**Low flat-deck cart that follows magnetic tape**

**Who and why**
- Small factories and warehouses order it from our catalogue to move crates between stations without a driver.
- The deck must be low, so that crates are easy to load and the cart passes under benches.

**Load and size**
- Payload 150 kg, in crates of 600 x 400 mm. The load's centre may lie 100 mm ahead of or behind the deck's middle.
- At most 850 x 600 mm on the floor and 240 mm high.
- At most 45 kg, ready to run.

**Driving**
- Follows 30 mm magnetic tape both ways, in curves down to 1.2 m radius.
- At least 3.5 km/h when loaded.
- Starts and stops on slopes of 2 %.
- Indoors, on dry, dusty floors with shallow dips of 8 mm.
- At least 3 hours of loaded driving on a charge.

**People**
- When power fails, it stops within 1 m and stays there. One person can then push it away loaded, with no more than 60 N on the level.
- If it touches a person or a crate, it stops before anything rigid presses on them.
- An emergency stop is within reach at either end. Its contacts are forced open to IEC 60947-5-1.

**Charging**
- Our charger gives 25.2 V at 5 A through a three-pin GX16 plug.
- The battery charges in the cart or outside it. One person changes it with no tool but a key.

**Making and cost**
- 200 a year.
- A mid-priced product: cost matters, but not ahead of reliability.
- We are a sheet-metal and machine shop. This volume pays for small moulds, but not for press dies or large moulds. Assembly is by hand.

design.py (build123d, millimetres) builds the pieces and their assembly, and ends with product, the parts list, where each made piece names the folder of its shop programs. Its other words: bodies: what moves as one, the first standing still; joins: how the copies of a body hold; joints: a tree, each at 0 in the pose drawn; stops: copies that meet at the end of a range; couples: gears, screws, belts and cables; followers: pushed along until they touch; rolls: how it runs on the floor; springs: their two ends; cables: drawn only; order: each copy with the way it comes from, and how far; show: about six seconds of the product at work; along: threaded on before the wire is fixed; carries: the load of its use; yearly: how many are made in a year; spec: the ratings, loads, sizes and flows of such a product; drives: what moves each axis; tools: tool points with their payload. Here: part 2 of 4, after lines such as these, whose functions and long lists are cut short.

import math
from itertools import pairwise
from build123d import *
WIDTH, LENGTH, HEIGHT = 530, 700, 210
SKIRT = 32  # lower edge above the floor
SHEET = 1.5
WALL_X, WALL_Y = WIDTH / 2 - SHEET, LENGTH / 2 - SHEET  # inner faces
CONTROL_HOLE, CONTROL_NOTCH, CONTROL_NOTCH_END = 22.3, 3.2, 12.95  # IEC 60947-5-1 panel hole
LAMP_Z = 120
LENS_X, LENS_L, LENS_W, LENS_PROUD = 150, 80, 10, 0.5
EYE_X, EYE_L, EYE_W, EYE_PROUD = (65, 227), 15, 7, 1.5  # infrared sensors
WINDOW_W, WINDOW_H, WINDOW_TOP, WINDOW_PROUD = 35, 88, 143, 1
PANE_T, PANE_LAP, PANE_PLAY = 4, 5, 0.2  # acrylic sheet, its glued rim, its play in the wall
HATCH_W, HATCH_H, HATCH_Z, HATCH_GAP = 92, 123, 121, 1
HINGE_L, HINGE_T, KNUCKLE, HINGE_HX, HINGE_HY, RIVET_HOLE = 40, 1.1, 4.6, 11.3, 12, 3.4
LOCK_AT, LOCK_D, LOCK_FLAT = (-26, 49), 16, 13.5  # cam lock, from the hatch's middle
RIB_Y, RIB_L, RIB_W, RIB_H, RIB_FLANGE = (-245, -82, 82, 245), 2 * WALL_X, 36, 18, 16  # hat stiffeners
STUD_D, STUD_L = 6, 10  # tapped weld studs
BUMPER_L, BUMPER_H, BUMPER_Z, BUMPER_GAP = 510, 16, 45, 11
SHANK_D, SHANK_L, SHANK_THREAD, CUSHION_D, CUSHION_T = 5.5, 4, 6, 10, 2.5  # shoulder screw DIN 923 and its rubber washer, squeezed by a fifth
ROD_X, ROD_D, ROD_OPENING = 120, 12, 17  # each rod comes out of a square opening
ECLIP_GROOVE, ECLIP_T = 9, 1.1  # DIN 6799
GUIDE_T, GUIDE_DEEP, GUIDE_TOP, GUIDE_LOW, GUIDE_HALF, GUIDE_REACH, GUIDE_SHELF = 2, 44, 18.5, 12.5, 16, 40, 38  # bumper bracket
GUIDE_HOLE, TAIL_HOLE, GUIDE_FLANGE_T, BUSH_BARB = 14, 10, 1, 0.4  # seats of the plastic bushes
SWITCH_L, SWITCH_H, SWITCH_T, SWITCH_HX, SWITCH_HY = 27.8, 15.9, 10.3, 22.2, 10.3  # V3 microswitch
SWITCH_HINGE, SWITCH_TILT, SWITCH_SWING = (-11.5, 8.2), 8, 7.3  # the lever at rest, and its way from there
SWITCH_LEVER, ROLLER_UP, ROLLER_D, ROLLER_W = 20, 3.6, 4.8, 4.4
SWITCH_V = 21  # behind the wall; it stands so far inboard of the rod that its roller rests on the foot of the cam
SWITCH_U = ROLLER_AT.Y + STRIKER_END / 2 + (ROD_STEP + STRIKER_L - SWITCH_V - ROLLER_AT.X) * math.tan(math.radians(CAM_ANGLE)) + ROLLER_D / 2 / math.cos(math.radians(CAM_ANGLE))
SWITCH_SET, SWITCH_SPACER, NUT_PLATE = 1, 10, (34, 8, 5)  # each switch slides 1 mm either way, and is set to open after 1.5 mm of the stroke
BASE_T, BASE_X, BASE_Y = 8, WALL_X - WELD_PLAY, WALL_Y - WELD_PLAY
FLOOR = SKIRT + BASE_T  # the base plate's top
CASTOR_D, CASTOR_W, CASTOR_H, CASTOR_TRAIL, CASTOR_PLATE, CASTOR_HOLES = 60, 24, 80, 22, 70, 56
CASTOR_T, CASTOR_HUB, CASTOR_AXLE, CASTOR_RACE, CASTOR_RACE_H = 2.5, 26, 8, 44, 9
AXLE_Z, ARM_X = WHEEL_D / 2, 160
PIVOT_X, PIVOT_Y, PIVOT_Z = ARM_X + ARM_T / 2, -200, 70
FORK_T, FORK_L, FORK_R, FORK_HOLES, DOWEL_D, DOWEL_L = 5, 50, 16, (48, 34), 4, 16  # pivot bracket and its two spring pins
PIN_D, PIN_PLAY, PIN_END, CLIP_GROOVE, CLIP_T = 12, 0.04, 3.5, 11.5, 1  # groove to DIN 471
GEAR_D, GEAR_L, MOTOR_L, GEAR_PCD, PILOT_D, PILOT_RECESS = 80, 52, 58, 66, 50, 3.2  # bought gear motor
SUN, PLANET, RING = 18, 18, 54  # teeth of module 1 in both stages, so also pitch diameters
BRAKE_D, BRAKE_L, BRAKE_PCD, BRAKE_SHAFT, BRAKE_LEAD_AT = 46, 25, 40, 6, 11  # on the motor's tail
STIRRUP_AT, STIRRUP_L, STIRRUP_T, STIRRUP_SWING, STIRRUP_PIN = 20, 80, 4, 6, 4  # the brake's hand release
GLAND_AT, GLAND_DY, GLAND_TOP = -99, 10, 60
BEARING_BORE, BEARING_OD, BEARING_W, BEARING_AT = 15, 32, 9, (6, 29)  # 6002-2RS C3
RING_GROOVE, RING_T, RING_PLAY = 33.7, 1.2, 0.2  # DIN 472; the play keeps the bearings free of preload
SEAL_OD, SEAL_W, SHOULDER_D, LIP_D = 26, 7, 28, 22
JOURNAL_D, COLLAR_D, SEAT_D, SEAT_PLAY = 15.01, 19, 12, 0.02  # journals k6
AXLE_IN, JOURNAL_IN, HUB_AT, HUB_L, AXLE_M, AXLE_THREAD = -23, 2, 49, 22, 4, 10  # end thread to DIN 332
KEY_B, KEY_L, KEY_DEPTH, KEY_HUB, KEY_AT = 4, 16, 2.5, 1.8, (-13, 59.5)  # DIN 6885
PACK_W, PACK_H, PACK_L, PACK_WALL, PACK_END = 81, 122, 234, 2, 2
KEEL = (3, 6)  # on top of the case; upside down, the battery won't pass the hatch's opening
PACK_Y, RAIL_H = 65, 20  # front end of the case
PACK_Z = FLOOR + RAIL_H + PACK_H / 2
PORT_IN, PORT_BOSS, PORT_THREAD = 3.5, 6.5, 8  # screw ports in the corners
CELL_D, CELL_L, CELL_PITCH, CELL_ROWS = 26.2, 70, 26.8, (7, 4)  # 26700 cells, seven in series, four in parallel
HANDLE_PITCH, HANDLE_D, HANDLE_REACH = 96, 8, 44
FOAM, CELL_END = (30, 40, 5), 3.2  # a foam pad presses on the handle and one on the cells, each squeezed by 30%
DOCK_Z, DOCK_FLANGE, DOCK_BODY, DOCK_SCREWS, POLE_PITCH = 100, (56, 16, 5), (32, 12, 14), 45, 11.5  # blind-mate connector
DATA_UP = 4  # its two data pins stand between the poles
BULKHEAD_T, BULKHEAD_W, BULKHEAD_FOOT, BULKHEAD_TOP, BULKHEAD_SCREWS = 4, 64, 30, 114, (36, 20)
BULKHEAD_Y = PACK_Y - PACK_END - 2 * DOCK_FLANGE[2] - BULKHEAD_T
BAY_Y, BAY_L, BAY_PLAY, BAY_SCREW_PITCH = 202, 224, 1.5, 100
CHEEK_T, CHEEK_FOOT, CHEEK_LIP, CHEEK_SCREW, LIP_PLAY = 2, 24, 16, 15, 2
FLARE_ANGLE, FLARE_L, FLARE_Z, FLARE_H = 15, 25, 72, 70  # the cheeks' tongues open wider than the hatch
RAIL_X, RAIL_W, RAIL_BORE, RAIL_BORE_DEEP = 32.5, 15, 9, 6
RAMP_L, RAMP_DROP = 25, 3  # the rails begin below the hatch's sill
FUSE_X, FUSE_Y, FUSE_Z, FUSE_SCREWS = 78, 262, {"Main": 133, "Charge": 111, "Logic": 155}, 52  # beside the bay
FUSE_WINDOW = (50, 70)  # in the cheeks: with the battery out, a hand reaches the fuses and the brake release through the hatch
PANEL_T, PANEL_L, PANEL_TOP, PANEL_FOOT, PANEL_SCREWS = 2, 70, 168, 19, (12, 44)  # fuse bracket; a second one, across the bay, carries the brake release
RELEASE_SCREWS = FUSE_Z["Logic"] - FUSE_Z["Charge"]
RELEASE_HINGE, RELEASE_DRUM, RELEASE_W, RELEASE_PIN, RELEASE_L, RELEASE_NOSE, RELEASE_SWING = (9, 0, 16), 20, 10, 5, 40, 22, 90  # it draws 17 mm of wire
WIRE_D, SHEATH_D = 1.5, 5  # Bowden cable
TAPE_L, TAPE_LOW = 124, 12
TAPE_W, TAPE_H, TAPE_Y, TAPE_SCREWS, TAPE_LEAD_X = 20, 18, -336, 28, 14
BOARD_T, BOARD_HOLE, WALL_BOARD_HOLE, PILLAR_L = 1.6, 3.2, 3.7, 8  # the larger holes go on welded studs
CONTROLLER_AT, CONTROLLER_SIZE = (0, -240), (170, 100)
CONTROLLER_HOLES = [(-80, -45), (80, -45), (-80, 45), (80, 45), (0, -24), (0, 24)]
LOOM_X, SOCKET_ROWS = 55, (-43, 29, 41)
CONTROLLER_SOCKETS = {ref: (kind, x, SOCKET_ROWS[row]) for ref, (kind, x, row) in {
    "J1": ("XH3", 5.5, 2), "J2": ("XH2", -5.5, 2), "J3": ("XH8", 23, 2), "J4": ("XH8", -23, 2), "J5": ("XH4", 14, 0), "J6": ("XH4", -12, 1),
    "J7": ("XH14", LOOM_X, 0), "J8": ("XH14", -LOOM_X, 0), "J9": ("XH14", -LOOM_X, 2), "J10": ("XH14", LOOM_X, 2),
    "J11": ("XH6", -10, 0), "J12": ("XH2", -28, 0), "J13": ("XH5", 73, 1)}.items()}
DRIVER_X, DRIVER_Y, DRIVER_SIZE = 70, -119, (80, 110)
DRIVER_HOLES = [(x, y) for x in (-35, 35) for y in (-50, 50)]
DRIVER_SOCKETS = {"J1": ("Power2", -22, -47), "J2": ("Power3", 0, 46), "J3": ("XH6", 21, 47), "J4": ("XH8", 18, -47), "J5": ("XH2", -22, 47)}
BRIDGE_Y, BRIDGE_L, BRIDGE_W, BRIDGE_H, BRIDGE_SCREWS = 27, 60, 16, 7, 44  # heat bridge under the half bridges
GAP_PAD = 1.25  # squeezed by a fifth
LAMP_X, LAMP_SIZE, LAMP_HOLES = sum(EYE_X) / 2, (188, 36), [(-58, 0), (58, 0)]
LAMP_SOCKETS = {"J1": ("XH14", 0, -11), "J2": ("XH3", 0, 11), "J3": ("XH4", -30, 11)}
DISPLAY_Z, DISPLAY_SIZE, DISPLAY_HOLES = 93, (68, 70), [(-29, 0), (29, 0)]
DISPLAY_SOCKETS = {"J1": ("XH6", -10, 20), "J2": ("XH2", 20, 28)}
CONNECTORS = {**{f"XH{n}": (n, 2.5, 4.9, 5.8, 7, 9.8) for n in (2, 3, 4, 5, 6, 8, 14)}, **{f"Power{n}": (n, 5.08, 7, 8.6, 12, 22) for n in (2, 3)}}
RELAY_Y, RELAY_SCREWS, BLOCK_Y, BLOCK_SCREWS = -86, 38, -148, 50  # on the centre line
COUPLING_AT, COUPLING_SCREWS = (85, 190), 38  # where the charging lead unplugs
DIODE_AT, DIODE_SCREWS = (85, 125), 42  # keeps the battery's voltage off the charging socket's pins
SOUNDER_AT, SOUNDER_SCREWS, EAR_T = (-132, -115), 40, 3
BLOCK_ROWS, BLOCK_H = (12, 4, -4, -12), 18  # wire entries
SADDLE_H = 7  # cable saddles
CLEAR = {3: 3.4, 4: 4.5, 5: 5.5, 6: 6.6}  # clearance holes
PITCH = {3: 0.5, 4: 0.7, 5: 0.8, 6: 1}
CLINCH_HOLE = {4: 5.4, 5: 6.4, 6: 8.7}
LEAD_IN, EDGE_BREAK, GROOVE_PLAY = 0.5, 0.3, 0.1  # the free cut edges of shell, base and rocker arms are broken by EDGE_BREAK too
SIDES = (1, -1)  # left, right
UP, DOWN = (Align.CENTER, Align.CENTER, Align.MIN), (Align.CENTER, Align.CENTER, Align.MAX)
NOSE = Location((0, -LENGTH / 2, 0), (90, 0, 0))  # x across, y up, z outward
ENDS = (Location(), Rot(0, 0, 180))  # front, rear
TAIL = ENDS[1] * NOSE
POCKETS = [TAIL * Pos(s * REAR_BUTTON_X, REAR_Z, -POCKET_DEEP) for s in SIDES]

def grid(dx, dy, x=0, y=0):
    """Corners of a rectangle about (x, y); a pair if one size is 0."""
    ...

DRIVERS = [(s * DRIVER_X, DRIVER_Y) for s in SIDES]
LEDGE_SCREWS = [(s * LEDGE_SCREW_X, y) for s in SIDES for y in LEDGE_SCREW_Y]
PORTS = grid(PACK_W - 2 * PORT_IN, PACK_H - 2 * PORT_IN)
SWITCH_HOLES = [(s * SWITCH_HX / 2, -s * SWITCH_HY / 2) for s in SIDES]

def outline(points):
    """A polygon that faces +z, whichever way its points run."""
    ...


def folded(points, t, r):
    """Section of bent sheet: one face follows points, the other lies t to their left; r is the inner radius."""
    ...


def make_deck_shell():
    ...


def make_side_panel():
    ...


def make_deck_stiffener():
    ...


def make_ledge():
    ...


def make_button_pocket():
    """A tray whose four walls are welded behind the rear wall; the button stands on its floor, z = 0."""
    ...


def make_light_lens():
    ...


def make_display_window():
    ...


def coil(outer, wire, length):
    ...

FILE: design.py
# ---------------------------------------------------------------- Battery and bay

def make_battery_case():
    """An extrusion along z, with a screw port in each corner."""
    with BuildPart() as case:
        with BuildSketch():
            RectangleRounded(PACK_W, PACK_H, 2)
            with Locations((0, PACK_H / 2)):
                RectangleRounded(KEEL[0], 2 * KEEL[1], 1)
            with BuildSketch(mode=Mode.SUBTRACT) as room:
                Rectangle(PACK_W - 2 * PACK_WALL, PACK_H - 2 * PORT_BOSS)
                Rectangle(PACK_W - 2 * PORT_BOSS, PACK_H - 2 * PACK_WALL)
                fillet(room.vertices(), 0.8)
            with Locations(*PORTS):
                Circle((3 - PITCH[3]) / 2, mode=Mode.SUBTRACT)
        extrude(amount=PACK_L)
        with Locations(*[(x, y, z) for x, y in PORTS for z in (0, PACK_L - PORT_THREAD)]):
            Cylinder(3 / 2, PORT_THREAD, align=UP, mode=Mode.SUBTRACT)
    return case.part


def battery_end():
    with BuildSketch() as flat:
        RectangleRounded(PACK_W, PACK_H, 2)
        with Locations(*PORTS):
            Circle(CLEAR[3] / 2, mode=Mode.SUBTRACT)
    return flat.sketch


def dock_cutout():
    with BuildSketch() as flat:
        RectangleRounded(DOCK_BODY[0] + 1, DOCK_BODY[1] + 1, 1)
        with Locations(*grid(DOCK_SCREWS, 0)):
            Circle(CLEAR[3] / 2)
    return flat.sketch


def make_battery_front_plate():
    with BuildPart() as plate:
        with BuildSketch():
            add(battery_end())
            with Locations((0, DOCK_Z - PACK_Z)):
                add(dock_cutout(), mode=Mode.SUBTRACT)
        extrude(amount=PACK_END)
    return plate.part


def make_battery_rear_plate():
    with BuildPart() as plate:
        with BuildSketch():
            add(battery_end())
            with Locations(*grid(0, HANDLE_PITCH)):
                Circle(CLEAR[4] / 2, mode=Mode.SUBTRACT)
        extrude(amount=PACK_END)
    return plate.part


BAY_END, FLARE_OUT = BASE_Y - BAY_Y, FLARE_L * math.tan(math.radians(FLARE_ANGLE))


def make_bay_cheek():
    """Guides the battery and holds it down; the flared tongue leads it in and stops the hatch. The same piece serves both sides."""
    top, half = RAIL_H + PACK_H + LIP_PLAY, [(FLARE_OUT, BAY_END), (0, BAY_END - FLARE_L)]
    with BuildPart() as cheek:
        with BuildSketch(Plane.XZ):
            add(folded([(-CHEEK_LIP, top), (0, top), (0, 0), (CHEEK_FOOT, 0)], CHEEK_T, CHEEK_T))
        extrude(amount=BAY_L / 2, both=True)
        with BuildSketch(Plane.XY.offset(FLARE_Z - FLOOR)):
            add(folded([*half, *((x, -y) for x, y in half[::-1])], CHEEK_T, CHEEK_T))
        extrude(amount=FLARE_H)
        with BuildSketch(Plane.YZ):
            with Locations(*grid(2 * (FUSE_Y - BAY_Y), 0, 0, FUSE_Z["Main"] - FLOOR)):
                RectangleRounded(*FUSE_WINDOW, 8)
        extrude(amount=CHEEK_T, mode=Mode.SUBTRACT)
        with Locations(*[(CHEEK_SCREW, k * BAY_SCREW_PITCH) for k in (-1, 0, 1)]):
            Cylinder(CLEAR[5] / 2, CHEEK_T, align=UP, mode=Mode.SUBTRACT)
    return cheek.part


def make_bay_rail():
    with BuildPart() as rail:
        with BuildSketch(Plane.YZ):
            add(outline([(-BAY_L / 2, 0), (BAY_END, 0), (BAY_END, RAIL_H - RAMP_DROP), (BAY_END - RAMP_L, RAIL_H), (-BAY_L / 2, RAIL_H)]))
        extrude(amount=RAIL_W / 2, both=True)
        with Locations(*[(0, k * BAY_SCREW_PITCH, RAIL_H) for k in (-1, 0, 1)]):
            CounterBoreHole(CLEAR[5] / 2, RAIL_BORE / 2, RAIL_BORE_DEEP)
    return rail.part


def make_fuse_bracket():
    """Origin on the base's top, in the face that carries the holders."""
    with BuildPart() as bracket:
        with BuildSketch(Plane.XZ):
            add(folded([(0, PANEL_TOP - FLOOR), (0, 0), (PANEL_FOOT, 0)], PANEL_T, PANEL_T))
        extrude(amount=PANEL_L / 2, both=True)
        with BuildSketch(Plane.YZ):
            with Locations(*[p for z in FUSE_Z.values() for p in grid(FUSE_SCREWS, 0, 0, z - FLOOR)]):
                Circle(CLINCH_HOLE[4] / 2)
        extrude(amount=PANEL_T, mode=Mode.SUBTRACT)
        with Locations(*grid(0, PANEL_SCREWS[1], PANEL_SCREWS[0])):
            Cylinder(CLEAR[5] / 2, PANEL_T, align=UP, mode=Mode.SUBTRACT)
    return bracket.part


def make_bay_bulkhead():
    with BuildPart() as bulkhead:
        with BuildSketch(Plane.YZ):
            add(folded([(0, BULKHEAD_TOP - FLOOR), (0, 0), (BULKHEAD_FOOT, 0)], BULKHEAD_T, BULKHEAD_T))
        extrude(amount=BULKHEAD_W / 2, both=True)
        with BuildSketch(Plane.XZ):
            with Locations((0, DOCK_Z - FLOOR)):
                add(dock_cutout())
        extrude(amount=-BULKHEAD_T, mode=Mode.SUBTRACT)
        with Locations(*grid(BULKHEAD_SCREWS[0], 0, 0, BULKHEAD_SCREWS[1])):
            Cylinder(CLEAR[5] / 2, BULKHEAD_T, align=UP, mode=Mode.SUBTRACT)
    return bulkhead.part


# ---------------------------------------------------------------- Boards

def bare_board(size, holes, d=BOARD_HOLE):
    with BuildPart() as board:
        with BuildSketch():
            RectangleRounded(*size, 2)
            with Locations(*holes):
                Circle(d / 2, mode=Mode.SUBTRACT)
        extrude(amount=BOARD_T)
    return board.part


def make_controller_board():
    return bare_board(CONTROLLER_SIZE, CONTROLLER_HOLES)


def make_driver_board():
    return bare_board(DRIVER_SIZE, DRIVER_HOLES)


def make_lamp_board():
    return bare_board(LAMP_SIZE, LAMP_HOLES, WALL_BOARD_HOLE)


def make_display_board():
    return bare_board(DISPLAY_SIZE, DISPLAY_HOLES, WALL_BOARD_HOLE)


def make_heat_bridge():
    with BuildPart() as bridge:
        Box(BRIDGE_L, BRIDGE_W, BRIDGE_H, align=UP)
        with Locations(*grid(BRIDGE_SCREWS, 0)):
            Cylinder(4 / 2, BRIDGE_H, align=UP, mode=Mode.SUBTRACT)
    return bridge.part


def make_gap_pad():
    with BuildPart() as pad:
        with BuildSketch():
            RectangleRounded(BRIDGE_L, BRIDGE_W, 1)
        extrude(amount=GAP_PAD)
    return pad.part


# ---------------------------------------------------------------- Bought: gear motor, in the axle's coordinates

STACK_AT, STACK_L, STATOR_D, STATOR_BORE, MOTOR_END = -93, 28, 72, 44, -GEAR_L - MOTOR_L
ROTOR_BEARINGS_AT = (MOTOR_END + 1, -GEAR_L - 7)
STAGES_AT, STAGE_W = (-26, -41), 10


def make_gear_housing():
    with BuildPart() as housing:
        Cylinder(GEAR_D / 2, GEAR_L, align=DOWN)
        chamfer(housing.edges().filter_by(GeomType.CIRCLE), 1)
        Cylinder(PILOT_D / 2, PILOT_RECESS, align=DOWN, mode=Mode.SUBTRACT)
        Cylinder(15, GEAR_L, align=DOWN, mode=Mode.SUBTRACT)
        with Locations((0, 0, -9)):
            Cylinder(21, 6, mode=Mode.SUBTRACT)  # output bearing
        with Locations((0, 0, -14)):
            Cylinder(RING / 2, GEAR_L, align=DOWN, mode=Mode.SUBTRACT)  # ring gear, at its pitch circle
        with PolarLocations(GEAR_PCD / 2, 4, start_angle=45):
            Cylinder(5 / 2, 11, align=DOWN, mode=Mode.SUBTRACT)
    return housing.part


def make_planet_carrier():
    """The output carrier; the first stage's carrier and both rows of planets are drawn in one with it"""
    with BuildPart() as carrier:
        with Locations((0, 0, -PILOT_RECESS - 0.3)):
            Cylinder(14.95, 12, align=DOWN)
        with Locations((0, 0, -9)):
            Cylinder(20.95, 5.9)  # output bearing
        with Locations((0, 0, -14.2)):
            Cylinder(RING / 2 - 2, 11.8, align=DOWN)
        with Locations((0, 0, STAGES_AT[1])):
            Cylinder(RING / 2 - 2, STAGES_AT[0] - STAGES_AT[1] - STAGE_W - 0.5, align=UP)
            Cylinder(SUN / 2, STAGES_AT[0] - STAGES_AT[1] - 0.5, align=UP)  # the second stage's sun
        with Locations(*[(0, 0, z) for z in STAGES_AT]):
            with PolarLocations((SUN + PLANET) / 2, 3):
                Cylinder(4, STAGE_W + 0.5, align=DOWN)  # planet pins
                with Locations((0, 0, -0.5)):
                    Cylinder(PLANET / 2 - 0.2, STAGE_W, align=DOWN)  # planets, at their pitch circles
        with Locations((0, 0, AXLE_IN - 1)):  # hollow output, 12 H7 with a keyway
            Cylinder(SEAT_D / 2, GEAR_L, align=UP, mode=Mode.SUBTRACT)
            Box(SEAT_D / 2 + KEY_HUB, KEY_B, GEAR_L, align=(Align.MIN, Align.CENTER, Align.MIN), mode=Mode.SUBTRACT)
    return carrier.part


def make_motor_case():
    with BuildPart() as case:
        with Locations((0, 0, -GEAR_L)):
            Cylinder(GEAR_D / 2, MOTOR_L, align=DOWN)
        chamfer(case.edges().sort_by(Axis.Z)[0], 2)
        with Locations((GEAR_D / 2 - 2, 0, GLAND_AT)):
            Box(12, 4 * GLAND_DY, 19)  # terminal pad
        with Locations(*[Location((GEAR_D / 2 + 4, y, GLAND_AT), (0, 90, 0)) for y in (-GLAND_DY, GLAND_DY)]) as glands:  # M12 glands
            Cylinder(7.5, GLAND_TOP - GEAR_D / 2 - 4, align=UP)
        with BuildSketch(*glands.locations):
            RegularPolygon(8, 6, major_radius=False, rotation=30)
        extrude(amount=5)
        with Locations(*glands.locations):
            Cylinder(3.3, 2 * 17, mode=Mode.SUBTRACT)
        with Locations((0, 0, MOTOR_END + 8)):
            Cylinder(STATOR_D / 2, MOTOR_L - 15, align=UP, mode=Mode.SUBTRACT)
        with Locations((0, 0, ROTOR_BEARINGS_AT[0])):
            Cylinder(11, MOTOR_L, align=UP, mode=Mode.SUBTRACT)
            Cylinder(BRAKE_SHAFT / 2 + 0.5, MOTOR_L, align=DOWN, mode=Mode.SUBTRACT)
    return case.part


def make_motor_stator():
    with BuildPart() as stator:
        with BuildSketch(Plane.XY.offset(STACK_AT)):
            Circle(STATOR_D / 2)
            Circle(STATOR_BORE / 2, mode=Mode.SUBTRACT)
            with PolarLocations(STATOR_BORE / 2, 12, start_angle=15):
                Rectangle(6, 2, mode=Mode.SUBTRACT)
        extrude(amount=STACK_L)
        with Locations((0, 0, STACK_AT + STACK_L / 2)):
            with PolarLocations(29.5, 12):
                Box(8, 11, STACK_L + 10)  # coils
    return stator.part


def make_motor_rotor():
    with BuildPart() as rotor:
        with Locations((0, 0, ROTOR_BEARINGS_AT[0] + 0.5)):
            Cylinder(3.98, MOTOR_L, align=UP)
            Cylinder(BRAKE_SHAFT / 2, 12, align=DOWN)
        with BuildSketch(Plane.XY.offset(STACK_AT)):
            Circle(STATOR_BORE / 2 - 0.5)
            with PolarLocations(STATOR_BORE / 2, 10):
                Rectangle(6, 1.5, mode=Mode.SUBTRACT)  # between the magnets
        extrude(amount=STACK_L)
        with Locations((0, 0, ROTOR_BEARINGS_AT[0] + 7.1)):
            Cylinder(5.5, ROTOR_BEARINGS_AT[1] - ROTOR_BEARINGS_AT[0] - 7.2, align=UP)
        with Locations((0, 0, STAGES_AT[1] - 0.5)):
            Cylinder(SUN / 2, STAGE_W, align=DOWN)  # sun, at its pitch circle
    return rotor.part


def make_hall_board():
    with BuildPart() as board:
        with Locations((0, 0, STACK_AT - 5)):
            Cylinder(STATOR_D / 2 - 3, BOARD_T, align=DOWN)
            Cylinder(10, BOARD_T, align=DOWN, mode=Mode.SUBTRACT)
            with PolarLocations(20, 3):
                Box(3, 4, 4, align=UP)  # Hall sensors
    return board.part


def make_rotor_bearing():
    return coil(22, 7, 7)


BRAKE_FLANGE, BRAKE_DISC, BRAKE_HUB = 1.5, 4, 10.5
STIRRUP_PINS = [Location((0, s * BRAKE_D / 2, STIRRUP_AT), (90, 0, 0)) for s in SIDES]


def make_brake_body():
    """Friction flange, armature plate and coil on three sleeves, drawn released; the motor's end is z = 0."""
    with BuildPart() as brake:
        Cylinder(BRAKE_D / 2, BRAKE_L, align=UP)
        chamfer(brake.edges().sort_by(Axis.Z)[-1], LEAD_IN)
        with Locations((0, 0, BRAKE_FLANGE)):
            Cylinder(BRAKE_D / 2, BRAKE_DISC + 0.2, align=UP, mode=Mode.SUBTRACT)
            with PolarLocations(BRAKE_PCD / 2, 3, start_angle=60):
                Cylinder(2.5, BRAKE_DISC + 0.2, align=UP)
        Cylinder(BRAKE_HUB / 2 + 0.5, BRAKE_L, align=UP, mode=Mode.SUBTRACT)
        with Locations(*STIRRUP_PINS):
            Cylinder(STIRRUP_PIN / 2 + 0.05, 2 * STIRRUP_PIN + 0.2, mode=Mode.SUBTRACT)
    return brake.part


def make_brake_lever():
    """The hand release: a stirrup that tilts on the coil's housing and draws the armature back. Its tie bolts are left out"""
    inner = BRAKE_D / 2 + 1.5
    with BuildPart() as lever:
        with BuildSketch(Plane.XY.offset(STIRRUP_AT)):
            Circle(inner + 2)
            Circle(inner, mode=Mode.SUBTRACT)
            with Locations((-STIRRUP_PIN, 0)):
                Rectangle(BRAKE_D, 2 * BRAKE_D, align=(Align.MAX, Align.CENTER), mode=Mode.SUBTRACT)
        extrude(amount=STIRRUP_PIN, both=True)
        with BuildSketch(Plane.XY.offset(STIRRUP_AT)):
            with Locations((inner + 0.5, 0)):
                Rectangle(STIRRUP_L - inner - 0.5, 10, align=(Align.MIN, Align.CENTER))
            with Locations((STIRRUP_L, 0)):
                Circle(5)
                Circle(WIRE_D / 2 + 0.5, mode=Mode.SUBTRACT)  # eye for the wire
        extrude(amount=STIRRUP_T / 2, both=True)
        with Locations(*STIRRUP_PINS):
            Cylinder(STIRRUP_PIN / 2, 2 * STIRRUP_PIN)
    return lever.part


def make_brake_disc():
    with BuildPart() as disc:
        with Locations((0, 0, BRAKE_FLANGE + 0.1)):
            Cylinder(BRAKE_PCD / 2 - 3.5, BRAKE_DISC, align=UP)
            Cylinder(BRAKE_HUB / 2, 2 * BRAKE_DISC, align=UP)
        Cylinder(BRAKE_SHAFT / 2, BRAKE_L, align=UP, mode=Mode.SUBTRACT)
    return disc.part


# ---------------------------------------------------------------- Bought: bearings, seals and small parts

def make_bearing_inner():
    return coil(20.4, (20.4 - BEARING_BORE) / 2, BEARING_W)


def make_bearing_outer():
    with BuildPart() as ring:
        Cylinder(BEARING_OD / 2, BEARING_W, align=UP)
        chamfer(ring.edges().filter_by(GeomType.CIRCLE), 0.3)
        Cylinder(10.25, BEARING_W, align=UP, mode=Mode.SUBTRACT)
        with Locations((0, 0, 0), (0, 0, BEARING_W)):
            Cylinder(13.5, 1, mode=Mode.SUBTRACT)  # the seals lie below the rings' faces
    return ring.part


def make_shaft_seal():
    r, h, w = BEARING_BORE / 2, (SEAL_OD - BEARING_BORE) / 2, SEAL_W
    ring = [(0.93, 0), (1, 0.1), (1, 0.9), (0.93, 1), (0.76, 1), (0.72, 0.95), (0.72, 0.28)]
    lip = [(0.3, 0.28), (0.25, 0.42), (0.3, 0.56), (0.36, 0.8), (0.3, 0.95), (0.23, 0.95), (0, 0.72), (0.2, 0.28), (0.22, 0)]
    with BuildPart() as seal:
        with BuildSketch(Plane.XZ):
            add(outline([*((r + a * h, b * w) for a, b in ring), *((r + a * w, b * w) for a, b in lip)]))
        revolve(axis=Axis.Z)
    return seal.part


def flanged_bush(bore, outer, length, flange, t):
    """The flange seats on z = 0."""
    with BuildPart() as bush:
        Cylinder(outer / 2, length - t, align=DOWN)
        chamfer(bush.edges().sort_by(Axis.Z)[0], 0.4)
        Cylinder(flange / 2, t, align=UP)
        Cylinder(bore / 2, 2 * length, mode=Mode.SUBTRACT)
    return bush.part


def clip_bush(bore, outer, length, flange):
    """Slit, so that its collar springs out behind the sheet. The flange seats on z = 0."""
    behind, end, r = -GUIDE_T - GROOVE_PLAY, GUIDE_FLANGE_T - length, outer / 2
    with BuildPart() as bush:
        with BuildSketch(Plane.XZ):
            add(outline([(bore / 2, GUIDE_FLANGE_T), (flange / 2, GUIDE_FLANGE_T), (flange / 2, 0), (r, 0), (r, behind),
                         (r + BUSH_BARB, behind), (r + BUSH_BARB, behind - 0.5), (r - BUSH_BARB, end), (bore / 2, end)]))
        revolve(axis=Axis.Z)
        Box(flange, 3, 2 * length, align=(Align.MIN, Align.CENTER, Align.CENTER), mode=Mode.SUBTRACT)
    return bush.part


def make_shoulder_screw():
    """DIN 923; the shoulder seats on z = 0."""
    with BuildPart() as bolt:
        Cylinder(4 / 2, SHANK_THREAD, align=DOWN)
        Cylinder(SHANK_D / 2, SHANK_L, align=UP)
        with Locations((0, 0, SHANK_L)):
            Cylinder(8.5 / 2, 2.4, align=UP)
        chamfer([bolt.edges().sort_by(Axis.Z)[k] for k in (0, -1)], LEAD_IN)
        with Locations((0, 0, SHANK_L + 2.4)):
            Box(1.2, 8.5, 1.2, align=DOWN, mode=Mode.SUBTRACT)  # slot
    return bolt.part


def make_parallel_key():
    with BuildPart() as key:
        with BuildSketch(Plane.YZ):
            SlotOverall(KEY_L, KEY_B, rotation=90)
        extrude(amount=KEY_B)
    return key.part


def make_spring_pin():
    """ISO 8752, as it sits in its holes."""
    with BuildPart() as pin:
        Cylinder(DOWEL_D / 2, DOWEL_L, align=DOWN)
        chamfer(pin.edges().filter_by(GeomType.CIRCLE), 0.75, 0.4)
        Cylinder(DOWEL_D / 2 - 0.8, DOWEL_L, align=DOWN, mode=Mode.SUBTRACT)
        Box(0.48, DOWEL_D, DOWEL_L, align=(Align.CENTER, Align.MAX, Align.MAX), mode=Mode.SUBTRACT)
    return pin.part


def make_shaft_circlip():
    with BuildPart() as ring:
        with BuildSketch():
            with Locations((0, 0.35)):
                Circle(CLIP_GROOVE / 2 + 1.45)
            with Locations(*grid(6.7, 0, 0, -6.2)):
                RectangleRounded(3.4, 4.6, 0.8)
            Circle(CLIP_GROOVE / 2, mode=Mode.SUBTRACT)
            Rectangle(3.3, PIN_D, align=(Align.CENTER, Align.MAX), mode=Mode.SUBTRACT)
            with Locations(*grid(6.7, 0, 0, -7)):
                Circle(0.85, mode=Mode.SUBTRACT)
        extrude(amount=CLIP_T)
    return ring.part


def make_bore_circlip():
    with BuildPart() as ring:
        with BuildSketch():
            Circle(RING_GROOVE / 2)
            with Locations((0, -0.6)):
                Circle(RING_GROOVE / 2 - 2.6, mode=Mode.SUBTRACT)
            with Locations(*grid(11.6, 0, 0, -12.8)):
                Circle(2.6)
                Circle(1.2, mode=Mode.SUBTRACT)
            Rectangle(6.2, RING_GROOVE, align=(Align.CENTER, Align.MAX), mode=Mode.SUBTRACT)
        extrude(amount=RING_T)
    return ring.part


def make_e_clip():
    with BuildPart() as clip:
        with BuildSketch():
            Circle(9.3)
            Circle(ECLIP_GROOVE / 2, mode=Mode.SUBTRACT)
            Rectangle(7.6, 10, align=(Align.CENTER, Align.MIN), mode=Mode.SUBTRACT)
        extrude(amount=ECLIP_T)
    return clip.part


def screw(standard, d, length):
    """Socket screws: ISO4762 cap head or ISO7380 button head. The head bears on z = 0."""
    cap = standard == "ISO4762"
    head = {3: 5.5, 4: 7, 5: 8.5, 6: 10}[d] if cap else {3: 5.7, 4: 7.6, 5: 9.5, 6: 10.5}[d]
    high, key = (d, {3: 2.5, 4: 3, 5: 4, 6: 5}[d]) if cap else (0.55 * d, {3: 2, 4: 2.5, 5: 3, 6: 4}[d])
    with BuildPart() as bolt:
        Cylinder(d / 2, length, align=DOWN)
        chamfer(bolt.edges().sort_by(Axis.Z)[0], 0.12 * d)
        Cylinder(head / 2, high, align=UP)
        if cap:
            chamfer(bolt.edges().sort_by(Axis.Z)[-1], 0.1 * d)
        else:
            fillet(bolt.edges().sort_by(Axis.Z)[-1], 0.8 * high)
        with BuildSketch(Plane.XY.offset(high)):
            RegularPolygon(key / 2, 6, major_radius=False)
        extrude(amount=-0.55 * high, mode=Mode.SUBTRACT)
    return bolt.part


def clinch_nut(d):
    body, high = {4: (7.9, 2), 5: (8.7, 2), 6: (11, 4)}[d]
    with BuildPart() as nut:
        Cylinder(body / 2, high, align=UP)
        Cylinder(CLINCH_HOLE[d] / 2, 0.9, align=DOWN)
        Cylinder(d / 2, 3 * high, mode=Mode.SUBTRACT)
    return nut.part


def clinch_stud(d, length):
    """Its head lies flush in the sheet's far face, z = 0."""
    with BuildPart() as stud:
        Cylinder(d / 2, length, align=UP)
        chamfer(stud.edges().sort_by(Axis.Z)[-1], 0.1 * d)
    return stud.part


def rubber_foot(d, high):
    with BuildPart() as foot:
        Cone(0.42 * d, d / 2, high, align=DOWN)
    return foot.part


def make_weld_stud():
    with BuildPart() as stud:
        Cylinder(STUD_D / 2, STUD_L, align=UP)
        Cylinder(STUD_D / 2 + 0.75, 1, align=UP)
        with Locations((0, 0, STUD_L)):
            Cylinder(3 / 2, 7.5, align=DOWN, mode=Mode.SUBTRACT)
    return stud.part


def make_board_pillar():
    with BuildPart() as pillar:
        with BuildSketch():
            RegularPolygon(5.5 / 2, 6, major_radius=False)
        extrude(amount=PILLAR_L)
        Cylinder(3 / 2, 6, align=DOWN)
        with Locations((0, 0, PILLAR_L)):
            Cylinder(3 / 2, 6, align=DOWN, mode=Mode.SUBTRACT)
    return pillar.part


def make_blind_rivet():
    grip = HINGE_T + SHEET
    with BuildPart() as rivet:
        with BuildSketch(Plane.XZ):
            add(outline([(0, 1.1), (2, 1), (3.3, 0.4), (3.3, 0), (1.6, 0), (1.6, -grip), (2.3, -grip), (2.3, -grip - 1.5), (1.6, -grip - 3.2), (0, -grip - 3.2)]))
        revolve(axis=Axis.Z)
    return rivet.part


def make_foam_pad():
    with BuildPart() as pad:
        Box(*FOAM, align=DOWN)
    return pad.part


def make_cable_saddle():
    with BuildPart() as saddle:
        Box(20, 20, 1.5, align=UP)
        with BuildSketch(Plane.XZ):
            with Locations((0, SADDLE_H)):
                RectangleRounded(15, 12, 3)
                RectangleRounded(12.6, 9.6, 2, mode=Mode.SUBTRACT)
        extrude(amount=3, both=True)
    return saddle.part


# ---------------------------------------------------------------- Bought: castor. The plate's top is z = 0, the wheel trails at +y

CASTOR_AXLE_AT = Location((0, CASTOR_TRAIL, CASTOR_D / 2 - CASTOR_H), (0, 90, 0))
CASTOR_CROWN = -CASTOR_T - CASTOR_RACE_H

def make_castor_plate():
    with BuildPart() as plate:
        with BuildSketch():
            RectangleRounded(CASTOR_PLATE, CASTOR_PLATE, 6)
            with GridLocations(CASTOR_HOLES, CASTOR_HOLES, 2, 2):
                Circle(CLEAR[6] / 2, mode=Mode.SUBTRACT)
        extrude(amount=-CASTOR_T)
        with Locations((0, 0, -CASTOR_T)):
            Cone(0.46 * CASTOR_RACE, 0.36 * CASTOR_RACE, 0.48 * CASTOR_RACE_H, align=DOWN)  # upper ball race
            Cylinder(5, CASTOR_RACE_H + CASTOR_T + 1, align=DOWN)  # king pin
        with Locations((0, 0, CASTOR_CROWN - CASTOR_T - 0.1)):
            Cone(5, 7.5, 2.4, align=DOWN)
    return plate.part


def make_castor_fork():
    axle = CASTOR_AXLE_AT.position
    with BuildPart() as fork:
        with BuildSketch(Plane.XZ):
            add(folded([(s * (CASTOR_HUB / 2 + CASTOR_T), z) for s, z in ((1, -CASTOR_H), (1, CASTOR_CROWN), (-1, CASTOR_CROWN), (-1, -CASTOR_H))], CASTOR_T, 2))
        extrude(amount=CASTOR_D, both=True)
        with BuildSketch(Plane.YZ) as side:
            add(outline([(-CASTOR_RACE / 2, CASTOR_CROWN), (-CASTOR_RACE / 2, CASTOR_CROWN - 8), (axle.Y - 6, axle.Z - 10), (axle.Y + 12, axle.Z - 10), (CASTOR_RACE / 2, CASTOR_CROWN - 8), (CASTOR_RACE / 2, CASTOR_CROWN)]))
            fillet(side.vertices().group_by(Axis.Y)[0], 7)
        extrude(amount=CASTOR_D, both=True, mode=Mode.INTERSECT)
        with Locations((0, 0, CASTOR_CROWN)):
            Cone(CASTOR_RACE / 2, 0.46 * CASTOR_RACE, 0.5 * CASTOR_RACE_H, align=UP)  # lower ball race
            Cylinder(5.05, 2 * CASTOR_RACE_H, mode=Mode.SUBTRACT)
        with Locations(CASTOR_AXLE_AT):
            Cylinder(CASTOR_AXLE / 2, CASTOR_HUB + 2 * CASTOR_T)
        with BuildSketch(*[CASTOR_AXLE_AT * Pos(0, 0, s * (CASTOR_HUB / 2 + CASTOR_T + 2)) for s in SIDES]):
            RegularPolygon(6.5, 6, major_radius=False)  # bolt head and nut
        extrude(amount=2, both=True)
    return fork.part


def make_castor_wheel():
    with BuildPart() as wheel:
        with Locations(CASTOR_AXLE_AT):
            Cylinder(CASTOR_D / 2, CASTOR_W)
        fillet(wheel.edges().filter_by(GeomType.CIRCLE), 4)
        with Locations(*[CASTOR_AXLE_AT * Pos(0, 0, s * CASTOR_W / 2) for s in SIDES]):
            Cylinder(0.35 * CASTOR_D, 6, mode=Mode.SUBTRACT)
        with Locations(CASTOR_AXLE_AT):
            Cylinder(11, CASTOR_HUB - 0.4)
            Cylinder(CASTOR_AXLE / 2 + 0.05, CASTOR_HUB, mode=Mode.SUBTRACT)
    return wheel.part


# ---------------------------------------------------------------- Bought: controls. The panel's face is z = 0

START_D, START_TOP, START_COLLAR, START_TRAVEL = 30, 14, (27, 5), 3
STOP_D, STOP_TOP, STOP_COLLAR, STOP_TRAVEL = 40, 23, (28, 10), 4
SELECTOR_BEZEL, KNOB_D, KNOB_TOP, KNOB_GRIP, KNOB_BLEND = (29, 12), 23, 25, (8, 26), 7
BARREL_D, BARREL_L, CONTACT_DEEP, CONTACT_PITCH, CONTACT_W, PLUNGER_D = 22, 18, 46, 28, 10, 18


def control_barrel(collar, bore):
    d, high = collar
    with BuildPart() as barrel:
        Cylinder(d / 2, high, align=UP)
        fillet(barrel.edges().sort_by(Axis.Z)[-1], 1.2)
        Cylinder(BARREL_D / 2, BARREL_L, align=DOWN)
        with Locations((0, BARREL_D / 2, 0)):
            Box(CONTROL_NOTCH - 0.2, 2.4, SHEET - 0.2, align=DOWN)  # lug in the panel's notch
        with Locations((0, 0, high)):
            Cylinder(bore / 2 + 0.1, high - 2 if bore > BARREL_D else high + 10, align=DOWN, mode=Mode.SUBTRACT)
    return barrel.part


def mushroom(d, top, rim_low, rim_high, flat, travel):
    """A button's head: a short rim, and a dome up to a flat of that diameter."""
    with BuildPart() as head:
        with BuildSketch(Plane.XZ):
            with BuildLine():
                Polyline((flat / 2, top), (0, top), (0, travel - 10), (PLUNGER_D / 2, travel - 10), (PLUNGER_D / 2, rim_low), (d / 2, rim_low), (d / 2, rim_high))
                RadiusArc((d / 2, rim_high), (flat / 2, top), -0.9 * d)
            make_face()
        revolve(axis=Axis.Z)
    return head.part


def make_start_head():
    return mushroom(START_D, START_TOP, START_COLLAR[1] + START_TRAVEL, START_TOP - 4, 4, START_TRAVEL)


def make_stop_head():
    return mushroom(STOP_D, STOP_TOP, STOP_TOP - 6, STOP_TOP - 3, 22, STOP_TRAVEL)


def make_selector_knob():
    face = SELECTOR_BEZEL[1] + 0.3
    with BuildPart() as knob:
        with Locations((0, 0, 2.1)):
            Cylinder(KNOB_D / 2, face + KNOB_BLEND - 2.1, align=UP)
        with BuildSketch(Plane.XZ) as scoops:  # the grip blends into the knob's face
            with Locations(*grid(KNOB_GRIP[0] + KNOB_D - 2, 0, 0, face)):
                Rectangle(KNOB_D, KNOB_TOP, align=(Align.CENTER, Align.MIN))
            fillet(scoops.vertices().group_by(Axis.Y)[0], KNOB_BLEND)
        extrude(amount=KNOB_D, both=True, mode=Mode.SUBTRACT)
        with BuildSketch(Plane.XY.offset(face)):
            RectangleRounded(*KNOB_GRIP, 2.5)
        extrude(amount=KNOB_TOP - face, taper=5)
        with Locations((0, KNOB_GRIP[1] / 4, KNOB_TOP)):
            Box(1.6, KNOB_GRIP[1] / 2, 1, mode=Mode.SUBTRACT)  # pointer line
    return knob.part


def make_control_nut():
    with BuildPart() as nut:
        with BuildSketch(Plane.XY.offset(-SHEET)):
            Circle(14)
            with PolarLocations(14, 6):
                Circle(1, mode=Mode.SUBTRACT)
            Circle(BARREL_D / 2, mode=Mode.SUBTRACT)
        extrude(amount=-5)
    return nut.part


def contact_block(poles):
    with BuildPart() as block:
        with BuildSketch(Plane.XY.offset(4 - BARREL_L)):
            RectangleRounded(30, 34, 2)
        extrude(amount=-10)
        with Locations((0, 0, -BARREL_L)):
            Cylinder(BARREL_D / 2 + 0.05, 4, align=UP, mode=Mode.SUBTRACT)
        with Locations((0, 0, -CONTACT_DEEP)):
            Box(poles * CONTACT_W, 38, CONTACT_DEEP - BARREL_L - 6, align=UP)
            with Locations(*grid((poles - 1) * CONTACT_W, CONTACT_PITCH)):
                Cylinder(2.5, 2, align=UP, mode=Mode.SUBTRACT)  # terminals
    return block.part


# ---------------------------------------------------------------- Bought: hatch fittings

def hinge_leaf(side, knuckles):
    pitch, wide = HINGE_L / 3, (HINGE_L - KNUCKLE) / 2 - 0.2
    with BuildPart() as leaf:
        with Locations((side * (HINGE_L - wide) / 2, 0)):
            Box(wide, HINGE_L, HINGE_T, align=UP)
        for k in knuckles:
            with Locations((side * (KNUCKLE / 4 + 0.1), k * pitch)):
                Box(KNUCKLE / 2 + 0.2, pitch - 0.2 * (k == 0), HINGE_T, align=UP)
            with Locations(Location((0, k * pitch, KNUCKLE / 2), (90, 0, 0))):
                Cylinder(KNUCKLE / 2, pitch - 0.2 * (k == 0))
        with Locations(Location((0, 0, KNUCKLE / 2), (90, 0, 0))):
            if side < 0:
                Cylinder(1.2, HINGE_L)  # pin
            else:
                Cylinder(1.23, HINGE_L, mode=Mode.SUBTRACT)
        with Locations(*grid(0, 2 * HINGE_HY, side * HINGE_HX)):
            Cylinder(RIVET_HOLE / 2, HINGE_T, align=UP, mode=Mode.SUBTRACT)
    return leaf.part


LOCK_L, LOCK_CAM = 8, 28


def make_lock_barrel():
    with BuildPart() as barrel:
        Cylinder(LOCK_D / 2, LOCK_L, align=DOWN)
        Box(LOCK_FLAT, LOCK_D, 2 * LOCK_L, mode=Mode.INTERSECT)
        Cylinder(9.5, 2, align=UP)
        chamfer(barrel.edges().group_by(Axis.Z)[-1], 0.8)
        Cylinder(5.55, 3 * LOCK_L, mode=Mode.SUBTRACT)
    return barrel.part


def make_lock_plug():
    """Locked, the cranked cam points to +y and lies behind the wall."""
    root, tip = -LOCK_L - 0.2, -SHEET - 0.1
    with BuildPart() as plug:
        with Locations((0, 0, 2)):
            Cylinder(5.5, 2 - root, align=DOWN)
            Box(2.3, 6.8, 12, mode=Mode.SUBTRACT)  # keyway
        with BuildSketch(Plane.YZ):
            add(outline([(-6, root), (12, root), (12, tip), (LOCK_CAM, tip), (LOCK_CAM, tip - 2), (14, tip - 2), (14, root - 2), (-6, root - 2)]))
        extrude(amount=6, both=True)
    return plug.part


def make_lock_nut():
    with BuildPart() as nut:
        with BuildSketch(Plane.XY.offset(-SHEET)):
            RegularPolygon(9.5, 6, major_radius=False)
            Circle(LOCK_D / 2, mode=Mode.SUBTRACT)
        extrude(amount=-2.5)
    return nut.part


# ---------------------------------------------------------------- Bought: battery parts

BMS_AT, BMS_TERMINALS, BMS_TERMINALS_UP = 34, (3 * POLE_PITCH + 8, 8, 9), 40  # the protection board, from the case's front end


def make_cell_block():
    """Along z like the case; the two holders run its whole length."""
    with BuildPart() as block:
        for s in SIDES:
            with Locations((s * (CELL_L / 2 + 1.6), 0, 0)):
                Box(3.2, PACK_H - 2 * PORT_BOSS - 0.6, PACK_L - 1, align=UP)
        with BuildSketch(Plane.YZ):
            with Locations((0, PACK_L - CELL_END - CELL_ROWS[0] * CELL_PITCH / 2)):
                with GridLocations(CELL_PITCH, CELL_PITCH, CELL_ROWS[1], CELL_ROWS[0]):
                    Circle(CELL_D / 2)
        extrude(amount=CELL_L / 2, both=True)
    return block.part


def make_protection_board():
    with BuildPart() as board:
        with Locations((0, 0, BMS_AT)):
            Box(CELL_L, 90, BOARD_T, align=UP)
            with Locations((0, 0, BOARD_T)):
                Box(40, 50, 5, align=UP)  # heat spreader on the switches
            with Locations((0, BMS_TERMINALS_UP)):
                Box(*BMS_TERMINALS, align=DOWN)
    return board.part


def make_battery_handle():
    with BuildPart() as handle:
        with BuildLine(Plane.YZ):
            top = HANDLE_REACH - HANDLE_D / 2
            FilletPolyline((-HANDLE_PITCH / 2, 0), (-HANDLE_PITCH / 2, top), (HANDLE_PITCH / 2, top), (HANDLE_PITCH / 2, 0), radius=10)
        with BuildSketch(Location((0, -HANDLE_PITCH / 2))):
            Circle(HANDLE_D / 2)
        sweep()
        with Locations(*grid(0, HANDLE_PITCH)):
            Cylinder(4 / 2, 10, align=UP, mode=Mode.SUBTRACT)
    return handle.part


def dock_half(pins):
    """Half of the blind-mate connector: the flange seats on z = 0 and mates at its top."""
    with BuildPart() as half:
        Box(*DOCK_FLANGE, align=UP)
        Box(*DOCK_BODY, align=DOWN)
        with Locations(*grid(DOCK_SCREWS, 0)):
            Cylinder(3 / 2, DOCK_FLANGE[2], align=UP, mode=Mode.SUBTRACT)
        for r, places in ((2, [(k * POLE_PITCH, 0) for k in (-1, 0, 1)]), (0.75, grid(POLE_PITCH, 0, 0, DATA_UP if pins else -DATA_UP))):
            with Locations(*[(x, y, DOCK_FLANGE[2]) for x, y in places]):
                if pins:
                    Cylinder(r, 4 + 3 * r, align=UP)
                    with Locations((0, 0, 4 + 3 * r)):
                        Cone(r, r / 2, r / 2, align=UP)
                else:
                    Cylinder(r + 0.05, 6 + 3 * r, align=DOWN, mode=Mode.SUBTRACT)
                    Cone(r + 0.05, r + 1.05, 1, align=DOWN, mode=Mode.SUBTRACT)  # funnel
    return half.part


# ---------------------------------------------------------------- Bought: sensors and electrics

def make_infrared_sensor():
    """Stands on its board; the oval nose looks through the wall."""
    top = STUD_L + SHEET + EYE_PROUD
    with BuildPart() as sensor:
        Box(20, 12, STUD_L - 0.3, align=UP)
        with BuildSketch():
            SlotOverall(EYE_L, EYE_W)
        extrude(amount=top)
        fillet(sensor.edges().group_by(Axis.Z)[-1], 0.5)
        with Locations(*[(x, y, top) for x, y in grid(EYE_L - EYE_W, 0)]):
            Cylinder(2.3, 0.3, align=DOWN, mode=Mode.SUBTRACT)  # emitter and receiver
    return sensor.part


def make_tape_sensor():
    with BuildPart() as sensor:
        Box(TAPE_L, TAPE_W, TAPE_H, align=UP)
        fillet(sensor.edges().filter_by(Axis.Z), 2)
        with Locations((TAPE_LEAD_X, 0, TAPE_H)):
            Cylinder(4, 5, align=UP)  # lead's gland
        with Locations(*[Location((x, TAPE_W / 2, TAPE_H / 2), (90, 0, 0)) for x, _ in grid(TAPE_SCREWS, 0)]):
            Cylinder(4 / 2, 10, align=UP, mode=Mode.SUBTRACT)
    return sensor.part


SWITCH_COMMON, SWITCH_OPEN, SWITCH_CLOSED = (SWITCH_L / 2, -SWITCH_H / 2 - 3), (SWITCH_L / 2 + 7, -1.5), (SWITCH_L / 2 + 7, 4.5)  # ends of the terminals, named as at rest


def make_switch_body():
    """Its middle plane is z = 0."""
    with BuildPart() as body:
        with BuildSketch():
            RectangleRounded(SWITCH_L, SWITCH_H, 1)
            with Locations(*SWITCH_HOLES):
                Circle(3.1 / 2, mode=Mode.SUBTRACT)
        extrude(amount=SWITCH_T / 2, both=True)
        with Locations(*[(*SWITCH_HINGE, s * (SWITCH_T / 2 - 1.2)) for s in SIDES]):
            Box(3, 2, 2.4)
        with Locations(SWITCH_HINGE):
            Cylinder(0.75, SWITCH_T - 2, mode=Mode.SUBTRACT)
        with Locations((SWITCH_COMMON[0] - 12, SWITCH_COMMON[1] - 0.25)):
            Box(0.5, 4, 4.8, align=(Align.MIN, Align.MIN, Align.CENTER))
            Box(12, 0.5, 4.8, align=(Align.MIN, Align.MIN, Align.CENTER))
        with Locations(*[(x - 4, y) for x, y in (SWITCH_OPEN, SWITCH_CLOSED)]):
            Box(8, 0.5, 4.8)
    return body.part


def make_switch_lever():
    with BuildPart() as lever:
        with Locations(Location((*SWITCH_HINGE, 0), (0, 0, SWITCH_TILT))):
            Cylinder(0.7, SWITCH_T - 2.2)
            with Locations((SWITCH_LEVER / 2, 0.65)):
                Box(SWITCH_LEVER, 0.5, ROLLER_W + 1)
            with Locations(*[(SWITCH_LEVER, 0.4, s * (ROLLER_W + 0.5) / 2) for s in SIDES]):
                Box(2.4, ROLLER_UP + 0.6, 0.5, align=(Align.CENTER, Align.MIN, Align.CENTER))  # cheeks
            with Locations((SWITCH_LEVER, ROLLER_UP)):
                Cylinder(ROLLER_D / 2, ROLLER_W)
    return lever.part


def socket(kind):
    ways, pitch, more, deep, high, _ = CONNECTORS[kind]
    long = (ways - 1) * pitch + more
    with BuildPart() as header:
        Box(long, deep, high, align=UP)
        with Locations((0, 0, 2)):
            Box(long - 1.6, deep - 1.6, high, align=UP, mode=Mode.SUBTRACT)
            Box(1.6, deep, high, align=(Align.CENTER, Align.MIN, Align.MIN), mode=Mode.SUBTRACT)  # key slot
    return header.part


def plug(kind):
    ways, pitch, more, deep, _, top = CONNECTORS[kind]
    with BuildPart() as housing:
        with Locations((0, 0, 2)):
            Box((ways - 1) * pitch + more - 1.7, deep - 1.7, top - 2, align=UP)
            Box(1.5, deep / 2, top - 2, align=(Align.CENTER, Align.MIN, Align.MIN))  # key
    return housing.part


def eared(size, screws):
    """A moulded case on a foot, with an M4 ear at each end."""
    with BuildPart() as case:
        with BuildSketch():
            SlotCenterToCenter(screws, 10, rotation=90)
            with Locations(*grid(0, screws)):
                Circle(CLEAR[4] / 2, mode=Mode.SUBTRACT)
        extrude(amount=EAR_T)
        with BuildSketch():
            RectangleRounded(size[0], size[1], size[3])
        extrude(amount=size[2])
    return case.part


FUSE_SIZE, RELAY_SIZE, BLOCK_SIZE, SOUNDER_SIZE = (18, 38, 20, 2), (28, 28, 26, 2), (2 * POLE_PITCH, 36, BLOCK_H, 1), (30, 30, 16, 14)
RELAY_TAB, RELAY_POWER, RELAY_COIL = 9, 8, (-6, 0)


def make_fuse_holder():
    with BuildPart() as holder:
        add(eared(FUSE_SIZE, FUSE_SCREWS))
        with Locations((0, 0, FUSE_SIZE[2])):
            Box(5.35, 19.4, 6, align=DOWN, mode=Mode.SUBTRACT)
    return holder.part


def make_blade_fuse():
    with BuildPart() as fuse:
        with Locations((0, 0, FUSE_SIZE[2] - 6)):
            Box(5.4, 19.4, 12.5, align=UP)
    return fuse.part


def make_relay():
    with BuildPart() as relay:
        add(eared(RELAY_SIZE, RELAY_SCREWS))
        with Locations(*[(x, y, RELAY_SIZE[2]) for x, y in [*grid(0, 2 * RELAY_POWER), RELAY_COIL]]):
            Box(7, 4, RELAY_TAB, align=UP)  # sleeved tabs: 30, 87 and the coil
    return relay.part


def make_distribution_block():
    with BuildPart() as block:
        add(eared(BLOCK_SIZE, BLOCK_SCREWS))
        with Locations(*[(s * POLE_PITCH / 2, y, BLOCK_H) for s in SIDES for y in BLOCK_ROWS]):
            Cylinder(2.2, 1, align=DOWN, mode=Mode.SUBTRACT)  # wire entries
    return block.part


RELEASE_AXLE = Location(RELEASE_HINGE, (90, 0, 0))
RELEASE_WIRE_Z = RELEASE_HINGE[2] - (RELEASE_DRUM + WIRE_D) / 2


def make_release_base():
    """A fork for the lever, and a seat for the sheath. The detents of the two positions are left out"""
    x, _, z = RELEASE_HINGE
    with BuildPart() as base:
        add(eared((2 * RELEASE_NOSE, 2 * RELEASE_W, EAR_T, 2), RELEASE_SCREWS))
        with BuildSketch(*[Plane.XZ.offset(s * (RELEASE_W / 2 + 1.7)) for s in SIDES]):
            with Locations((x, z)):
                Circle(7)
                Rectangle(14, z, align=(Align.CENTER, Align.MAX))
        extrude(amount=1.5, both=True)
        with Locations(RELEASE_AXLE):
            Cylinder(RELEASE_PIN / 2, RELEASE_W + 2)
        with Locations((-RELEASE_NOSE, 0, 0)):
            Box(10, RELEASE_W, 2 * RELEASE_WIRE_Z, align=(Align.MIN, Align.CENTER, Align.MIN))
        with Locations(Location((-RELEASE_NOSE, 0, RELEASE_WIRE_Z), (0, 90, 0))):
            Cylinder(WIRE_D / 2 + 0.5, 10, align=UP, mode=Mode.SUBTRACT)
    return base.part


def make_release_lever():
    with BuildPart() as lever:
        with BuildSketch(RELEASE_AXLE):
            Circle(RELEASE_DRUM / 2)
            SlotOverall(RELEASE_L, 6, align=(Align.MIN, Align.CENTER))
            Circle(RELEASE_PIN / 2 + 0.05, mode=Mode.SUBTRACT)
        extrude(amount=RELEASE_W / 2, both=True)
    return lever.part


COUPLING_SIZE, COUPLING_PLUG, COUPLING_PLUG_Y, COUPLING_DEEP = (20, 28, 14, 2), (14, 8, 18), 6, 8


def coupling_key(grow):
    """The plug's section; one corner is cut off, so that it goes in one way."""
    with BuildSketch() as flat:
        with Locations((0, COUPLING_PLUG_Y)):
            Rectangle(COUPLING_PLUG[0] + grow, COUPLING_PLUG[1] + grow)
        chamfer(flat.vertices().sort_by_distance((COUPLING_PLUG[0], 0, 0))[0], 2)
    return flat.sketch


def make_coupling_socket():
    with BuildPart() as case:
        add(eared(COUPLING_SIZE, COUPLING_SCREWS))
        with BuildSketch(Plane.XY.offset(COUPLING_SIZE[2])):
            add(coupling_key(0))
        extrude(amount=-COUPLING_DEEP, mode=Mode.SUBTRACT)
    return case.part


def make_coupling_plug():
    with BuildPart() as housing:
        with BuildSketch(Plane.XY.offset(COUPLING_SIZE[2] - COUPLING_DEEP)):
            add(coupling_key(0.04))
        extrude(amount=COUPLING_PLUG[2])
    return housing.part


DIODE_SIZE, DIODE_POLES = (22, 30, 12, 2), 18


def make_blocking_diode():
    with BuildPart() as module:
        add(eared(DIODE_SIZE, DIODE_SCREWS))
        with Locations(*[(x, y, DIODE_SIZE[2]) for x, y in grid(0, DIODE_POLES)]):
            Cylinder(2, 1, align=DOWN, mode=Mode.SUBTRACT)  # wire entries
    return module.part


def make_sounder():
    with BuildPart() as sounder:
        add(eared(SOUNDER_SIZE, SOUNDER_SCREWS))
        with Locations((0, 0, SOUNDER_SIZE[2])):
            Cylinder(2.5, 4, align=DOWN, mode=Mode.SUBTRACT)
    return sounder.part


CHARGE_PCD, CHARGE_BACK = 7.6, 12
CHARGE_PINS = [(Rot(0, 0, a) * Pos(CHARGE_PCD / 2, 0)).position for a in (150, 30, 270)]  # plus, minus, pilot


def make_charge_socket():
    with BuildPart() as shell:
        Cylinder(8, 11.5, align=UP)
        Cylinder(9.5, 2.5, align=DOWN)
        Cylinder(8, 7.5, align=DOWN)
        with Locations((0, 0, 1)):
            Cylinder(6.6, 11, align=UP, mode=Mode.SUBTRACT)
        with Locations(*[p - (0, 0, CHARGE_BACK) for p in CHARGE_PINS]):
            Cylinder(1, 21.5, align=UP)
    return shell.part


def make_charge_nut():
    with BuildPart() as nut:
        with BuildSketch(Plane.XY.offset(SHEET)):
            RegularPolygon(9.5, 6, major_radius=False)
            Circle(8, mode=Mode.SUBTRACT)
        extrude(amount=2)
    return nut.part


def make_aerial():
    with BuildPart() as aerial:
        Box(30, 10, 0.8, align=DOWN)
    return aerial.part


# ---------------------------------------------------------------- Places

FLIP = Rot(180, 0, 0)
AXLES = [Plane((s * ARM_X, 0, AXLE_Z), x_dir=(0, 0, 1), z_dir=(s, 0, 0)).location for s in SIDES]
BRAKES = [axle * Pos(0, 0, MOTOR_END) * FLIP for axle in AXLES]
PIVOTS = [Location((s * PIVOT_X, PIVOT_Y, PIVOT_Z), (0, s * 90, 0)) for s in SIDES]
BUMPERS = [end * Pos(0, -LENGTH / 2 - BUMPER_GAP, BUMPER_Z) for end in ENDS]
GUIDES = [(s, end * Pos(s * ROD_X, -WALL_Y, BUMPER_Z)) for end in ENDS for s in SIDES]
RODS = [guide * Rot(-90, 0, 0) for _, guide in GUIDES]
SWITCH_Z = GUIDE_TOP - GUIDE_T - SWITCH_SPACER - SWITCH_T / 2
SWITCHES = [guide * Plane((-s * SWITCH_U, SWITCH_V, SWITCH_Z), x_dir=(0, 1, 0), z_dir=(0, 0, -s)).location for s, guide in GUIDES]
SWITCH_FIXINGS = [(switch * Pos(p)).position for switch in SWITCHES for p in SWITCH_HOLES]
NUT_PLATES = [guide * Pos(-s * SWITCH_U, SWITCH_V, GUIDE_TOP) * Rot(0, 0, -s * math.degrees(math.atan2(SWITCH_HX, SWITCH_HY))) for s, guide in GUIDES]
BOARD_BEHIND = -SHEET - STUD_L - BOARD_T
LAMPS = [end * NOSE * Pos(s * LAMP_X, LAMP_Z, BOARD_BEHIND) for end in ENDS for s in SIDES]
DISPLAY = NOSE * Pos(0, DISPLAY_Z, BOARD_BEHIND)
WALL_FIXINGS = [*(lamp * Pos(p) for lamp in LAMPS for p in LAMP_HOLES), *(DISPLAY * Pos(p) for p in DISPLAY_HOLES)]
CONTROLLER = Pos(*CONTROLLER_AT, FLOOR + PILLAR_L)
DRIVER_BOARDS = [Pos(*d, FLOOR + PILLAR_L) for d in DRIVERS]
AERIAL = NOSE * Pos(0, WINDOW_TOP - 6, WINDOW_PROUD - PANE_T)
HATCH = TAIL * Pos(0, HATCH_Z)
LOCK = HATCH * Pos(LOCK_AT) * Rot(0, 0, 90)
FUSE_PLACES = {name: Location((FUSE_X, FUSE_Y, z), (0, -90, 0)) for name, z in FUSE_Z.items()}
RELEASE = Plane((-FUSE_X, FUSE_Y - FUSE_SCREWS / 2, FUSE_Z["Main"]), x_dir=(0, 1, 0), z_dir=(1, 0, 0)).location
FUSE_FIXINGS = [*(at * Pos(p) for at in FUSE_PLACES.values() for p in grid(0, FUSE_SCREWS)), *(RELEASE * Pos(p) for p in grid(0, RELEASE_SCREWS))]
PACK = Plane((0, PACK_Y, PACK_Z), x_dir=(-1, 0, 0), z_dir=(0, 1, 0)).location
PACK_DOCK = PACK * Pos(0, DOCK_Z - PACK_Z, -PACK_END) * FLIP
BAY_DOCK = Plane((0, BULKHEAD_Y + BULKHEAD_T, DOCK_Z), x_dir=(-1, 0, 0), z_dir=(0, 1, 0)).location
RIB_UNDER = HEIGHT - SHEET - RIB_H
TAPE_LANE_X, TAPE_BYPASS_X, AERIAL_GRIP, NECK_GRIP = -24, -40, (-100, -195), (8, 0)
SADDLES = [*(Pos(x, y, RIB_UNDER) * FLIP for x in (-LOOM_X, LOOM_X) for y in RIB_Y[1:]), *(Pos(COUPLING_AT[0], y, RIB_UNDER) * FLIP for y in RIB_Y[2:]),
           *(Pos(s * LAMP_X, RIB_Y[0], RIB_UNDER) * FLIP for s in SIDES), *(Pos(x, y, FLOOR) for x, y in ((-TAPE_LEAD_X, 260), (-TAPE_LEAD_X, 150), (TAPE_LANE_X, -55), AERIAL_GRIP, NECK_GRIP))]
# Each board with its sockets; those of the wall boards stand on the underside, toward the inside
BOARDS = {"Controller board-1": (CONTROLLER * Pos(0, 0, BOARD_T), CONTROLLER_SOCKETS, Location()),
          **{f"Driver board-{k}": (at * Pos(0, 0, BOARD_T), DRIVER_SOCKETS, Location()) for k, at in enumerate(DRIVER_BOARDS, 1)},
          **{f"Lamp board-{k}": (at, LAMP_SOCKETS, FLIP) for k, at in enumerate(LAMPS, 1)},
          "Display board-1": (DISPLAY, DISPLAY_SOCKETS, FLIP)}
SOCKETS = {kind: {(board, ref): at * Pos(x, y) * turn for board, (at, sockets, turn) in BOARDS.items() for ref, (k, x, y) in sockets.items() if k == kind} for kind in CONNECTORS}

if __name__ == "__main__":
    def many(part, places):
        return [place * part for place in places]

    def on(points, z, turn=Location()):
        return [Pos(x, y, z) * turn for x, y in points]

    def along(frames, *depths, turn=Location()):
        return [frame * Pos(0, 0, z) * turn for frame in frames for z in depths]

    cap, button = (lambda d, length, kind=kind: screw(kind, d, length) for kind in ("ISO4762", "ISO7380"))
    nut, contacts = make_control_nut(), contact_block(1)
    assembly = Compound(children=[
        Location() * make_deck_shell(),  # Deck shell-1
        *many(make_side_panel(), [Pos(s * (WIDTH - SHEET) / 2, 0, 0) for s in SIDES]),  # Side panel
        *many(make_deck_stiffener(), [Pos(0, y, HEIGHT - SHEET) for y in RIB_Y]),  # Deck stiffener
        *many(make_ledge(), [end * Pos(WALL_X, 0, FLOOR) for end in ENDS]),  # Ledge
        *many(make_button_pocket(), POCKETS),  # Button pocket
        *many(clinch_nut(5), on(LEDGE_SCREWS, FLOOR + SHEET)),  # Ledge nut
        *many(button(5, 12), on(LEDGE_SCREWS, SKIRT, FLIP)),  # Shell screw
        *many(make_weld_stud(), along(WALL_FIXINGS, BOARD_T + STUD_L, turn=FLIP)),  # Weld stud
        *many(make_light_lens(), [end * NOSE * Pos(s * LENS_X, LAMP_Z, -SHEET) for end in ENDS for s in SIDES]),  # Light lens
        NOSE * Pos(0, WINDOW_TOP, -SHEET) * make_display_window(),  # Display window-1
        AERIAL * make_aerial(),  # Aerial-1
        *many(make_lamp_board(), LAMPS),  # Lamp board
        *many(make_infrared_sensor(), [lamp * Pos(x - LAMP_X, 0, BOARD_T) for lamp in LAMPS for x in EYE_X]),  # Infrared sensor
        DISPLAY * make_display_board(),  # Display board-1
